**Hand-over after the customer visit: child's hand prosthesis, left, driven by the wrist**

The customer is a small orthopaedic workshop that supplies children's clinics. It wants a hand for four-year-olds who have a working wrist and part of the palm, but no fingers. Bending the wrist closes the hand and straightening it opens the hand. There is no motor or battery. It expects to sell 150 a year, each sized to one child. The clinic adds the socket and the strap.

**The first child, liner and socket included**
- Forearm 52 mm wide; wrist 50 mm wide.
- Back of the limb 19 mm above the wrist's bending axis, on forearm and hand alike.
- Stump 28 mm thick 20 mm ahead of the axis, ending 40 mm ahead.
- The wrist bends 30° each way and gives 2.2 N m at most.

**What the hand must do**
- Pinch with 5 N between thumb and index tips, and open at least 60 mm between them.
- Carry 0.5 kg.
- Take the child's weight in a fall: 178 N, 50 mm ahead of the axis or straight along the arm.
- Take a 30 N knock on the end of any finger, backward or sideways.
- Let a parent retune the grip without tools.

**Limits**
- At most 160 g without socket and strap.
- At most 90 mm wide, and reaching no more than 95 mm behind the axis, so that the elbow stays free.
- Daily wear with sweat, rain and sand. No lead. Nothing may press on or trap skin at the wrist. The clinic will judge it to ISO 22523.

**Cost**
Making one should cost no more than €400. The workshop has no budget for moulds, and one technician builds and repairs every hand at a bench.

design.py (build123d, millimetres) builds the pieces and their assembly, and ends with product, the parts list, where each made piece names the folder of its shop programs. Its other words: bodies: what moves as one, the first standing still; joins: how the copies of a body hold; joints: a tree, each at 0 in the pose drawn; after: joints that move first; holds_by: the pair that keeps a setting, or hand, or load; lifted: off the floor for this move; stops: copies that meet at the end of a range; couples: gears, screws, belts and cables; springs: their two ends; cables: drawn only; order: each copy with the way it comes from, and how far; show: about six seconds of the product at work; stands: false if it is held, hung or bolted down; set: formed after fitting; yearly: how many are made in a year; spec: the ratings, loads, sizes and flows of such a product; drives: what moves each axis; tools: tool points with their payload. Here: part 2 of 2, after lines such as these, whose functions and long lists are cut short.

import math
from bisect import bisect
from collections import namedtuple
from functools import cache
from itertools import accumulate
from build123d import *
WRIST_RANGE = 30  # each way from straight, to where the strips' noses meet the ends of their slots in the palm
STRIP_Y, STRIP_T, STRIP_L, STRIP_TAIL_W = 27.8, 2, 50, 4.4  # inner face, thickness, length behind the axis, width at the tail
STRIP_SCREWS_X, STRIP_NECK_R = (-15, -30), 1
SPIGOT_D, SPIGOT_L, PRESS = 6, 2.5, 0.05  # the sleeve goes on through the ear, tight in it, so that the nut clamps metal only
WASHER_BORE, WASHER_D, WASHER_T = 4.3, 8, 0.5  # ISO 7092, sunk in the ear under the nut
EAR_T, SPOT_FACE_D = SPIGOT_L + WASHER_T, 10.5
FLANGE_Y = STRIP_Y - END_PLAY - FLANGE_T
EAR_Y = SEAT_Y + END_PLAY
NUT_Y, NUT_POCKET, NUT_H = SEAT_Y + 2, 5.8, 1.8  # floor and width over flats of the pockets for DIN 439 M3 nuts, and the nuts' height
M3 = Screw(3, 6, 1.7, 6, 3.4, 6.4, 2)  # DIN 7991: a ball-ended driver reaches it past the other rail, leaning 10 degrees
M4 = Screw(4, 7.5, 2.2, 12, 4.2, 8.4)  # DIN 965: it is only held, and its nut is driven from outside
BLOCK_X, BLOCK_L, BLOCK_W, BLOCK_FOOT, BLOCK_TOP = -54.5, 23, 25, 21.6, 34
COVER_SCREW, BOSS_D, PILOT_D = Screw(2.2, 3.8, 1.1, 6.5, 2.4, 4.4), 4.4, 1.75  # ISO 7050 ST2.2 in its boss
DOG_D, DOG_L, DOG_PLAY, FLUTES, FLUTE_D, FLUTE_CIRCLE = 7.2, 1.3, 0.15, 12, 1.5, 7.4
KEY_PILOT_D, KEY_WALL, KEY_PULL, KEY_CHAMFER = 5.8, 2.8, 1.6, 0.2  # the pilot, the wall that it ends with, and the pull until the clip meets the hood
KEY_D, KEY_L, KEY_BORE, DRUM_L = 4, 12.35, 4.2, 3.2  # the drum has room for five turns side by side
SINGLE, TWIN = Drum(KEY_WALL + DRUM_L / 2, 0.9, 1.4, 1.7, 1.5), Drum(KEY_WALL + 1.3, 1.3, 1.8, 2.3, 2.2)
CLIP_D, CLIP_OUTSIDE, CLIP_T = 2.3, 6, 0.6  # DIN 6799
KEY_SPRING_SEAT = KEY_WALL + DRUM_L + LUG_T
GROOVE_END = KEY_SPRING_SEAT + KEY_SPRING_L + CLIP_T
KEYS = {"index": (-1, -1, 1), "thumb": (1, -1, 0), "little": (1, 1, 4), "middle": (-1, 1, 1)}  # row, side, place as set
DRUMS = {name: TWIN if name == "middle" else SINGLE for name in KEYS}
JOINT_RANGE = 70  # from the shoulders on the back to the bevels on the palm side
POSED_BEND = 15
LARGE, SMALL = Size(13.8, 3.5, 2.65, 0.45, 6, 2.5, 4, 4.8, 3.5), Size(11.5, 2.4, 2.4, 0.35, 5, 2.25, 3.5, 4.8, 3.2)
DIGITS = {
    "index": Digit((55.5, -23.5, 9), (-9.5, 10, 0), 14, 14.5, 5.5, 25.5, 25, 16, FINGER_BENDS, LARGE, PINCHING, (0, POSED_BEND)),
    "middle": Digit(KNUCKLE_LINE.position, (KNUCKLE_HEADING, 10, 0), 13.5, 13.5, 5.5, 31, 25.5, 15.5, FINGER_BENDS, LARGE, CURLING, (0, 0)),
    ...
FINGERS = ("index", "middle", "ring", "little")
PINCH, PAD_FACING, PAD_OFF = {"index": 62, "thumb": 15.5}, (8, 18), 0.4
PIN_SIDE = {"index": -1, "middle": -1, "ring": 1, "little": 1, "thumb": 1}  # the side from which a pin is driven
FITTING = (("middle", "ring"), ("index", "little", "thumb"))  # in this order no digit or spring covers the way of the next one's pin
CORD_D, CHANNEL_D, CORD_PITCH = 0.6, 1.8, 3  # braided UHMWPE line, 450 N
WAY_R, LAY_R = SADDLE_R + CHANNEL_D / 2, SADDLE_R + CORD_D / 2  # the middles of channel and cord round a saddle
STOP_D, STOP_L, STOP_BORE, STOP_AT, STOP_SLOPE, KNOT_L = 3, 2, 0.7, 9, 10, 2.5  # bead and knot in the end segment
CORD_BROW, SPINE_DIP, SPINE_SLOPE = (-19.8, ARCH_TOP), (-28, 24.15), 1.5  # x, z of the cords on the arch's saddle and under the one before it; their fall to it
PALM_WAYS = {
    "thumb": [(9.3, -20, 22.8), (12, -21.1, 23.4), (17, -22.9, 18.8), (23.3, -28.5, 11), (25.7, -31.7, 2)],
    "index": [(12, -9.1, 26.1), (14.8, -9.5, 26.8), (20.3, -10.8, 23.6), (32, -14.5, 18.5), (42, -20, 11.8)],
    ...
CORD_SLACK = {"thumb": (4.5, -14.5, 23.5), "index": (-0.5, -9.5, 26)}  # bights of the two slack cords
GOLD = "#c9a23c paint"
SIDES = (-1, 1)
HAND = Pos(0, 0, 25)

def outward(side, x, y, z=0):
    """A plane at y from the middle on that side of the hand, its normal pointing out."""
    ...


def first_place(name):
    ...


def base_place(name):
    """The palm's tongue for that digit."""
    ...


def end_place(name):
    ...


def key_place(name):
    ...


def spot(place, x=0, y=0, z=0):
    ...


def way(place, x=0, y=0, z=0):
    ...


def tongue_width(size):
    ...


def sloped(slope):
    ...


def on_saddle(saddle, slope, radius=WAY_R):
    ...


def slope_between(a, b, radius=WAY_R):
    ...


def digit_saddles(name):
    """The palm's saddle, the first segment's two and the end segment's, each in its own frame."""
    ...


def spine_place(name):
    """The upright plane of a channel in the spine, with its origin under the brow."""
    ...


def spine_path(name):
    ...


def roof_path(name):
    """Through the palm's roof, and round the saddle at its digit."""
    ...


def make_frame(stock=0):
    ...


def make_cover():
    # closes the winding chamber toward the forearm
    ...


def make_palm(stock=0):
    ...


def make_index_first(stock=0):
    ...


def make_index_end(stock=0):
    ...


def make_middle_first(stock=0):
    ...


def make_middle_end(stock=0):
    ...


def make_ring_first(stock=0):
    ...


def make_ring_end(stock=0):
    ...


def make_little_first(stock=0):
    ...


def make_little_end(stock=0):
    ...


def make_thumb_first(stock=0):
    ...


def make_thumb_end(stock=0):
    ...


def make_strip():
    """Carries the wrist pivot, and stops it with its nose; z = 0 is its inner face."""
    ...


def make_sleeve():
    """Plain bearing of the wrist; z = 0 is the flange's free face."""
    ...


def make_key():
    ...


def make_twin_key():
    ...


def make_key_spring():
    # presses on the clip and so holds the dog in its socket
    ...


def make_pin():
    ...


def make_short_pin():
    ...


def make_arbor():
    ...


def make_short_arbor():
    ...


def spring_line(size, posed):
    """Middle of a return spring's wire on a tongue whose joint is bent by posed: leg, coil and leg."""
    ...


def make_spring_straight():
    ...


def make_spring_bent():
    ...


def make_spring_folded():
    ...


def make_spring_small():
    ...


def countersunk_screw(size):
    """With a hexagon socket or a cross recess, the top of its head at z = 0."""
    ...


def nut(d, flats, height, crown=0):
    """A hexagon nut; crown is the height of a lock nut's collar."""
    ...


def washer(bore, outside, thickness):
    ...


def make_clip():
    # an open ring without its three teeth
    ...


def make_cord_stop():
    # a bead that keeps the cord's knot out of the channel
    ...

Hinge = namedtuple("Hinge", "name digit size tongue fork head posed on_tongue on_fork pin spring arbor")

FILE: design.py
SPRINGS = {(LARGE, 0): "Return spring", (LARGE, POSED_BEND): "Return spring bent", (LARGE, JOINT_RANGE): "Return spring folded", (SMALL, 0): "Small return spring"}
PINS = {LARGE: "Digit pin", SMALL: "Short digit pin"}
ARBORS = {LARGE: "Arbor", SMALL: "Short arbor"}


def list_hinges():
    hinges, pieces = [], []

    def copy_of(piece):
        pieces.append(piece)
        return f"{piece}-{pieces.count(piece)}"

    for name, d in DIGITS.items():
        about = Rot(Z=180)
        for joint, x, tongue, fork, posed, body in (
                ("base", 0, base_place(name), first_place(name), d.posed[0], "palm"),
                ("joint", d.first, end_place(name) * about, first_place(name) * Pos(d.first, 0, 0) * about, d.posed[1], f"{name} end")):
            head = first_place(name) * outward(PIN_SIDE[name], x, d.size.pin / 2).location
            hinges.append(Hinge(f"{name} {joint}", name, d.size, tongue, fork, head, posed, body, f"{name} first",
                                copy_of(PINS[d.size]), copy_of(SPRINGS[d.size, posed]), copy_of(ARBORS[d.size])))
    return hinges


HINGES = list_hinges()


def at(point):
    return list(spot(HAND, *point))


def along(direction):
    return list(Vector(direction).normalized())


def winding(name):
    """A cord's start: from the key's cross hole round the drum, to leave at the underside.

    Each starts at a knot in the drum's pocket. Middle and ring cord share theirs, and are wound side by side; they are matched at their beads.
    """
    key, lane = ("middle", -1) if name == "ring" else (name, 1)
    drum = DRUMS[key]
    tie, out = spot(key_place(key), z=-drum.at), way(key_place(key), y=1)
    leave = math.radians(-20)
    wrap = (leave - math.atan2(out.X, -out.Z)) % math.tau + math.tau
    drift = -lane * KEYS[key][1] * CORD_D * wrap / math.tau
    if drum == TWIN:
        tie -= way(key_place(key), z=lane * CORD_D / 2)
    points = [(f"{key} key", tie + out * radius, out) for radius in ((drum.deep - KEY_D) / 2, KEY_D / 2)]
    for k in range(1, 11):
        turn, radius = leave - wrap * (1 - k / 10), (KEY_D + CORD_D) / 2
        points.append(("frame", tie + Vector(radius * math.sin(turn), drift * k / 10, -radius * math.cos(turn)), (math.cos(turn), 0, math.sin(turn))))
    return points


def cord(name):
    """From its key through the spine, over the wrist, through palm and first segment to the stop."""
    d, spine, roof, first, end = DIGITS[name], spine_path(name), roof_path(name), first_place(name), end_place(name)
    brow, entry = spot(spine_place(name), z=CORD_BROW[1]), Vector(PALM_WAYS[name][1]) - Vector(0, 0, CORD_D / 2)
    slack = [("palm", Vector(CORD_SLACK[name]), entry - brow)] if name in CORD_SLACK else []
    at_palm, near, far, at_end = digit_saddles(name)
    between = slope_between(near, far, LAY_R)

    def lying(body, place, saddle, slope):
        return body, spot(place, *on_saddle(saddle, slope, LAY_R)), way(place, *sloped(slope))

    points = [*winding(name),
              *[("frame", spine @ t, spine % t) for t in (0.03, 0.3, 0.6, 0.8)],
              ("frame", brow, (slack[0][1] if slack else entry) - brow),
              *slack,
              ("palm", entry, entry - (slack[0][1] if slack else brow)),
              *[("palm", roof @ (k / 12), roof % (k / 12)) for k in range(2, 11)],
              lying("palm", base_place(name), at_palm, -d.posed[0] / 2),
              lying(f"{name} first", first, near, min(d.posed[0] / 2, between)),
              lying(f"{name} first", first, far, between / 2),
              lying(f"{name} end", end, at_end, d.posed[1] / 2),
              *[(f"{name} end", spot(end, x, 0, -d.drops.joint), way(end, 1)) for x in (STOP_AT, STOP_AT + STOP_L + KNOT_L / 2)]]
    return {"d": CORD_D, "finish": GOLD, "through": [[body, at(point), along(direction)] for body, point, direction in points]}


def hinges_of(name):
    return [hinge for hinge in HINGES if hinge.digit == name]


def digit_steps(name):
    """A digit is riveted together aside, and then to the palm; each pin is flared as soon as it is in."""
    base, joint = hinges_of(name)

    def fork_steps(hinge, fork):
        return [{"put": [fork], "from": along(way(hinge.tongue * Rot(Y=min(hinge.posed, 60)), 1)), "travel": 20},
                {"put": [hinge.pin], "from": along(way(hinge.head, z=1)), "travel": 15}]

    aside = [{"put": [f"{name.title()} end-1"]}, *tongue_steps(joint), *fork_steps(joint, f"{name.title()} first-1")]
    return [{"group": name, "steps": aside}, *fork_steps(base, f"@{name}")]


def tongue_steps(hinge):
    """The spring is held between the open webs while the arbor is pressed through all three."""
    return [{"put": [hinge.spring], "from": along(way(hinge.tongue * Rot(Y=15), 1)), "travel": 20},
            {"put": [hinge.arbor], "from": along(way(hinge.head, z=1)), "travel": 15}]


def knuckle_steps(names):
    """These digits' springs and arbors go into the palm, and then the digits."""
    return [*[step for name in names for step in tongue_steps(hinges_of(name)[0])], *[step for name in names for step in digit_steps(name)]]


if __name__ == "__main__":
    strip, sleeve, key, clip, cord_stop = make_strip(), make_sleeve(), make_key(), make_clip(), make_cord_stop()
    strip_screw, pivot_screw = countersunk_screw(M3), countersunk_screw(M4)
    strip_nut, lock_nut = nut(3, 5.5, NUT_H), nut(4, 7, 3.2, crown=1.8)
    pivot_washer, key_spring = washer(WASHER_BORE, WASHER_D, WASHER_T), make_key_spring()
    long_pin, short_pin = make_pin(), make_short_pin()
    long_arbor, short_arbor = make_arbor(), make_short_arbor()
    spring_straight, spring_bent, spring_small = make_spring_straight(), make_spring_bent(), make_spring_small()
    flip, across = Rot(X=180), Rot(X=-90)
    assembly = Compound(children=[
        HAND * make_frame(),  # Frame-1
        HAND * make_palm(),  # Palm-1
        HAND * first_place("index") * make_index_first(),  # Index first-1
        HAND * end_place("index") * make_index_end(),  # Index end-1
        HAND * first_place("middle") * make_middle_first(),  # Middle first-1
        HAND * end_place("middle") * make_middle_end(),  # Middle end-1
        HAND * first_place("ring") * make_ring_first(),  # Ring first-1
        HAND * end_place("ring") * make_ring_end(),  # Ring end-1
        HAND * first_place("little") * make_little_first(),  # Little first-1
        HAND * end_place("little") * make_little_end(),  # Little end-1
        HAND * first_place("thumb") * make_thumb_first(),  # Thumb first-1
        HAND * end_place("thumb") * make_thumb_end(),  # Thumb end-1
        *[HAND * h.head * long_pin for h in HINGES if h.size == LARGE],  # Digit pin
        *[HAND * h.head * short_pin for h in HINGES if h.size == SMALL],  # Short digit pin
        *[HAND * h.tongue * across * Pos(Z=tongue_width(LARGE) / 2) * long_arbor for h in HINGES if h.size == LARGE],  # Arbor
        *[HAND * h.tongue * across * Pos(Z=tongue_width(SMALL) / 2) * short_arbor for h in HINGES if h.size == SMALL],  # Short arbor
        *[HAND * h.tongue * spring_small for h in HINGES if h.size == SMALL],  # Small return spring
        *[HAND * h.tongue * spring_straight for h in HINGES if h.size == LARGE and h.posed == 0],  # Return spring
        *[HAND * h.tongue * spring_bent for h in HINGES if h.posed == POSED_BEND],  # Return spring bent
        HAND * base_place("thumb") * make_spring_folded(),  # Return spring folded-1
        *[HAND * end_place(name) * Pos(STOP_AT, 0, -d.drops.joint) * Rot(Y=90) * cord_stop for name, d in DIGITS.items()],  # Cord stop
        *[HAND * outward(side, 0, STRIP_Y).location * strip for side in SIDES],  # Wrist strip
        *[HAND * outward(side, x, STRIP_Y).location * flip * strip_screw for side in SIDES for x in STRIP_SCREWS_X],  # Strip screw
        *[HAND * outward(side, x, NUT_Y).location * strip_nut for side in SIDES for x in STRIP_SCREWS_X],  # Strip nut
        *[HAND * outward(side, 0, FLANGE_Y).location * sleeve for side in SIDES],  # Pivot sleeve
        *[HAND * outward(side, 0, EAR_Y + SPIGOT_L).location * pivot_washer for side in SIDES],  # Pivot washer
        *[HAND * outward(side, 0, FLANGE_Y).location * flip * pivot_screw for side in SIDES],  # Pivot screw
        *[HAND * outward(side, 0, EAR_Y + EAR_T).location * lock_nut for side in SIDES],  # Pivot nut
        *[HAND * key_place(name) * key for name in KEYS if DRUMS[name] == SINGLE],  # Tension key
        HAND * key_place("middle") * make_twin_key(),  # Twin tension key-1
        *[HAND * key_place(name) * Pos(Z=CLIP_T - GROOVE_END) * key_spring for name in KEYS],  # Key spring
        *[HAND * Plane(spot(key_place(name), z=-GROOVE_END), (0, 0, 1), way(key_place(name), z=1)).location * clip for name in KEYS],  # Key clip
        HAND * Pos(BLOCK_X, 0, BLOCK_FOOT) * flip * make_cover(),  # Tensioner cover-1
        HAND * Pos(BLOCK_X, 0, BLOCK_FOOT) * flip * countersunk_screw(COVER_SCREW),  # Cover screw-1
    ])


def thread(screw, pitch):
    return [{"male": True, "d": screw.d, "pitch": pitch, "from": [0, 0, -screw.high], "to": [0, 0, -screw.length]}]


def copies(piece, *numbers):
    return [f"{piece}-{number}" for number in numbers]


def arbors_in(body):
    return [h.arbor for h in HINGES if h.on_tongue == body]


RELEASED = {"thumb base": -JOINT_RANGE, "thumb joint": -POSED_BEND, "index joint": -POSED_BEND}
# The one grip, at the wrist's stop: index and thumb meet on the pads at their tips, their end joints on their back stops, and the other three fingers are curled.
GRIP = {"index base": PINCH["index"], **{f"{name} {joint}": angle for name in FINGERS[1:] for joint, angle in (("base", JOINT_RANGE), ("joint", 55))}}
THUMB_PINCH = {**RELEASED, "thumb base": PINCH["thumb"] - JOINT_RANGE}
KEY_COPIES = {name: "Twin tension key-1" if DRUMS[name] == TWIN else f"Tension key-{k}" for k, name in enumerate(KEYS, 1)}
KNOCK = 30  # N on a digit's end, backward or sideways

product = {
    "name": "Wrist-driven child's hand prosthesis, left",
    "yearly": 150,
    "pieces": {
        "Frame": {"folder": "frame", "material": "PA12", "finish": GOLD},
        "Palm": {"folder": "palm", "material": "PA12", "finish": GOLD},
        **{f"{name.title()} {part}": {"folder": f"{name}_{part}", "material": "PA12", "finish": GOLD} for name in DIGITS for part in ("first", "end")},
        "Tensioner cover": {"folder": "cover", "material": "PA12", "finish": GOLD},
        # Cold-rolled to a yield point of at least 500 MPa: a fall puts 223 on the tail
        "Wrist strip": {"folder": "strip", "material": "stainless spring steel 301", "finish": GOLD},
        # Nothing that the child can touch holds lead: the bronze is CuSn8
        "Pivot sleeve": {"folder": "sleeve", "material": "phosphor bronze", "finish": GOLD},
        "Tension key": {"folder": "key", "material": "aluminium 6061-T6", "finish": "polished aluminium"},  # light, so that a knock doesn't throw it out of its lock
        "Twin tension key": {"folder": "twin_key", "material": "aluminium 6061-T6", "finish": "polished aluminium"},
        "Key spring": {"folder": "key_spring", "material": "stainless steel 304", "finish": "stainless steel"},
        # These three are one and the same spring, as it sits in a straight, a bent and a folded joint
        "Return spring": {"folder": "spring_straight", "material": "stainless spring steel 301", "finish": "stainless steel"},
        "Return spring bent": {"folder": "spring_bent", "material": "stainless spring steel 301", "finish": "stainless steel"},
        "Return spring folded": {"folder": "spring_folded", "material": "stainless spring steel 301", "finish": "stainless steel"},
        "Small return spring": {"folder": "spring_small", "material": "stainless spring steel 301", "finish": "stainless steel"},
        "Digit pin": {"folder": "pin", "material": "stainless steel 304", "finish": GOLD, "set": True},
        "Short digit pin": {"folder": "short_pin", "material": "stainless steel 304", "finish": GOLD, "set": True},
        "Arbor": {"folder": "arbor", "material": "phosphor bronze", "finish": "bronze"},
        "Short arbor": {"folder": "short_arbor", "material": "phosphor bronze", "finish": "bronze"},
        "Cord stop": {"bought": "stainless steel bead 3 x 2, bore 0.7", "material": "stainless steel 316", "finish": "stainless steel", "grams": 0.1},
        "Strip screw": {"bought": "countersunk socket screw DIN 7991 M3x6 with locking patch DIN 267-28", "material": "stainless steel 304", "finish": GOLD,
                        "threads": thread(M3, 0.5)},

        "Strip nut": {"bought": "thin hexagon nut DIN 439 M3, 1.8 high", "material": "stainless steel 304", "finish": "blackened steel",
                      "threads": [{"male": False, "d": M3.d, "pitch": 0.5, "from": [0, 0, 0], "to": [0, 0, NUT_H]}]},
        "Pivot washer": {"bought": "small washer ISO 7092 4.3 x 8 x 0.5, stainless", "material": "stainless steel 304", "finish": GOLD, "grams": 0.14},
        "Pivot screw": {"bought": "countersunk screw DIN 965 M4x12", "material": "stainless steel 304", "finish": GOLD, "threads": thread(M4, 0.7)},
        "Pivot nut": {"bought": "ISO10511 M4", "material": "stainless steel 304", "finish": GOLD},
        "Key clip": {"bought": "DIN6799 2.3", "material": "stainless spring steel 301", "finish": "stainless steel"},
        "Cover screw": {"bought": "countersunk tapping screw ISO 7050 ST2.2x6.5", "material": "stainless steel 304", "finish": "stainless steel",
                        "threads": thread(COVER_SCREW, -0.8)},
    },
    "bodies": {
        "frame": ["Frame-1"],
        "palm": ["Palm-1", *[f"Pivot {part}-{k}" for part in ("sleeve", "washer", "screw", "nut") for k in (1, 2)], *arbors_in("palm")],
        **{f"{name} first": [f"{name.title()} first-1", *[copy for h in HINGES if h.digit == name for copy in (h.pin, h.spring)]] for name in DIGITS},
        **{f"{name} end": [f"{name.title()} end-1", f"Cord stop-{k}", *arbors_in(f"{name} end")] for k, name in enumerate(DIGITS, 1)},
        **{f"{name} key": [KEY_COPIES[name], f"Key clip-{k}"] for k, name in enumerate(KEYS, 1)},
    },
    "joins": [
        *[[h.pin, f"{h.digit.title()} first-1", "stake"] for h in HINGES],  # head and flare keep it in; 0.05 tight in the cheeks, so that it turns in the arbor
        *[[h.arbor, f"{h.on_tongue.capitalize()}-1", "press"] for h in HINGES],  # and shut in by the fork's cheeks
        *[[sleeve, "Palm-1", "press"] for sleeve in copies("Pivot sleeve", 1, 2)],  # and held between its shoulder and the washer
    ],
    "joints": [
        # The wrist reaches its stop with the thumb drawn in to the pinch. Bent back, it leaves the cords slack and the digits on their back stops.
        {"name": "wrist", "type": "hinge", "on": "frame", "moves": "palm", "at": at((0, 0, 0)), "axis": along((0, 1, 0)), "range": [-WRIST_RANGE, WRIST_RANGE],
         "after": THUMB_PINCH, "holds_by": "hand", "lifted": True},
        *[{"name": f"{name} base", "type": "hinge", "on": "palm", "moves": f"{name} first", "at": at(d.at), "axis": along(way(first_place(name), y=1)),
           "range": [-d.posed[0], JOINT_RANGE - d.posed[0]], "lifted": True} for name, d in DIGITS.items()],
        *[{"name": f"{name} joint", "type": "hinge", "on": f"{name} first", "moves": f"{name} end", "at": at(end_place(name).position),
           "axis": along(way(first_place(name), y=1)), "range": [-d.posed[1], JOINT_RANGE - d.posed[1]], "lifted": True,
           **({"after": {"thumb base": -JOINT_RANGE}} if name == "thumb" else {})} for name, d in DIGITS.items()],
        # A key turns all round while it is pulled out; each of its places takes up 1.2 mm of cord.
        *[{"name": f"{name} key", "type": "turn-slide", "on": "frame", "moves": f"{name} key", "at": at(key_place(name).position),
           "axis": along(way(key_place(name), z=1)), "range": [0, KEY_PULL], "after": {f"{name} key.slide": KEY_PULL},
           "holds_by": [KEY_COPIES[name], "Frame-1"]} for name in KEYS],
    ],
    "stops": [{"joint": "wrist", "at": end * WRIST_RANGE, "between": ["Palm-1", strip]} for end in (-1, 1) for strip in copies("Wrist strip", 1, 2)],
    # The cords cross over the wrist's axis, so bending it draws them; what a digit doesn't need of the stroke is slack that its key sets.
    # One cord moves both joints of a digit, the knuckle ahead, and they share its stroke as the thing grasped allows; the ratios here are fixed
    "couples": [{"follows": joint, "drive": "wrist", "ratio": angle / WRIST_RANGE, "cable": True} for joint, angle in GRIP.items()],
    "springs": [
        *[{"copy": h.spring, "from": [h.on_tongue, at(spot(h.tongue, *(spring_line(h.size, h.posed)[0] @ 0)))],
           "to": [h.on_fork, at(spot(h.tongue, *(spring_line(h.size, h.posed)[-1] @ 1)))]} for h in HINGES],
        *[{"copy": f"Key spring-{k}", "from": ["frame", at(spot(key_place(name), z=-KEY_SPRING_SEAT))],
           "to": [f"{name} key", at(spot(key_place(name), z=CLIP_T - GROOVE_END))]} for k, name in enumerate(KEYS, 1)],
    ],
    # There are no electrics: the wearer's wrist is the only source of power, and these five cords carry it.
    "cables": [cord(name) for name in DIGITS],
    "order": [
        {"put": ["Frame-1"]},
        *[step for k, side in enumerate(SIDES, 1) for step in (
            {"put": copies("Strip nut", 2 * k - 1, 2 * k), "from": along((0, side, 0)), "travel": 10},
            {"put": [f"Wrist strip-{k}"], "from": along((0, -side, 0)), "travel": 15},
            {"put": copies("Strip screw", 2 * k - 1, 2 * k), "from": along((0, -side, 0)), "travel": 15})],
        # The springs drop into their hoods. Each key goes in with its cord already knotted in it, and the cord's tail is led out along the spine.
        {"put": copies("Key spring", 1, 2, 3, 4), "from": along((0, 0, -1)), "travel": 20},
        *[{"put": [KEY_COPIES[name] for name in KEYS if KEYS[name][1] == side], "from": along((0, side, 0)), "travel": 20} for side in SIDES],
        {"put": copies("Key clip", 1, 2, 3, 4), "from": along((0, 0, -1)), "travel": 20},
        {"group": "hand", "steps": [{"put": ["Palm-1"]}, *[step for names in FITTING for step in knuckle_steps(names)]]},
        {"put": ["@hand"], "from": along((1, 0, 0)), "travel": 40},
        *[step for k, side in enumerate(SIDES, 1) for step in (
            {"put": [f"Pivot sleeve-{k}"], "from": along((0, -side, 0)), "travel": 15},
            {"put": [f"Pivot screw-{k}"], "from": along((0, -side, 0)), "travel": 15},
            {"put": [f"Pivot washer-{k}"], "from": along((0, side, 0)), "travel": 10},
            {"put": [f"Pivot nut-{k}"], "from": along((0, side, 0)), "travel": 10})],
        # Each cord is threaded on through palm and digit, and knotted behind its bead outside the finger; the bead is then drawn into its pocket.
        *[{"put": [f"Cord stop-{k}"], "from": along(way(end_place(name), z=-1)), "travel": 8} for k, name in enumerate(DIGITS, 1)],
        {"put": ["Tensioner cover-1"], "from": along((0, 0, -1)), "travel": 20},
        {"put": ["Cover screw-1"], "from": along((0, 0, -1)), "travel": 20},
    ],
    "show": [
        {"move": RELEASED, "seconds": 0.7},
        {"move": {"wrist": WRIST_RANGE, **THUMB_PINCH}, "seconds": 1.4},
        {"move": {"wrist": 0, **RELEASED}, "seconds": 1.1},
        {"move": {"little key.slide": KEY_PULL}, "seconds": 0.2},
        {"move": {"little key.turn": 360 / FLUTES}, "seconds": 0.4},
        {"move": {"little key.slide": 0}, "seconds": 0.2},
        {"move": {"wrist": WRIST_RANGE, **THUMB_PINCH}, "seconds": 1.1},
        {"move": {"wrist": 0, **RELEASED}, "seconds": 1},
    ],
    "drives": [],  # body-powered: it has no motor
    "tools": [{"on": "Middle first-1", "at": at(spot(first_place("middle"), 15, 0, -9)), "payload_kg": 0.5}],  # an estimate
    "spec": {
        "size": [215, 80, None],
        "grams": 140,  # an estimate, without the wearer's socket and strap
        # The pinch at the tips of index and thumb, worked by a four-year-old's wrist.
        "work": [{"drive": "wrist", "by": "hand", "out": "index base", "travel": GRIP["index base"], "newtons": 300, "rated": 2200}],
        "loads": [{"joint": "wrist", "newton_metres": 8.9},  # a four-year-old's weight, 50 from the axis, on the stops
                  {"on": "Palm-1", "newtons": 178, "way": along((1, 0, 0)), "at": at((50, 0, 0))},  # the same along the arm
                  *[{"on": f"{name.title()} end-1", "newtons": KNOCK, "way": along(way(end_place(name), *push)), "at": at(spot(end_place(name), d.middle, 0, -9))}
                    for name, d in DIGITS.items() for push in ((0, 0, 1), (0, 1, 0))]],
    },
    "stands": False,  # worn on the forearm
}
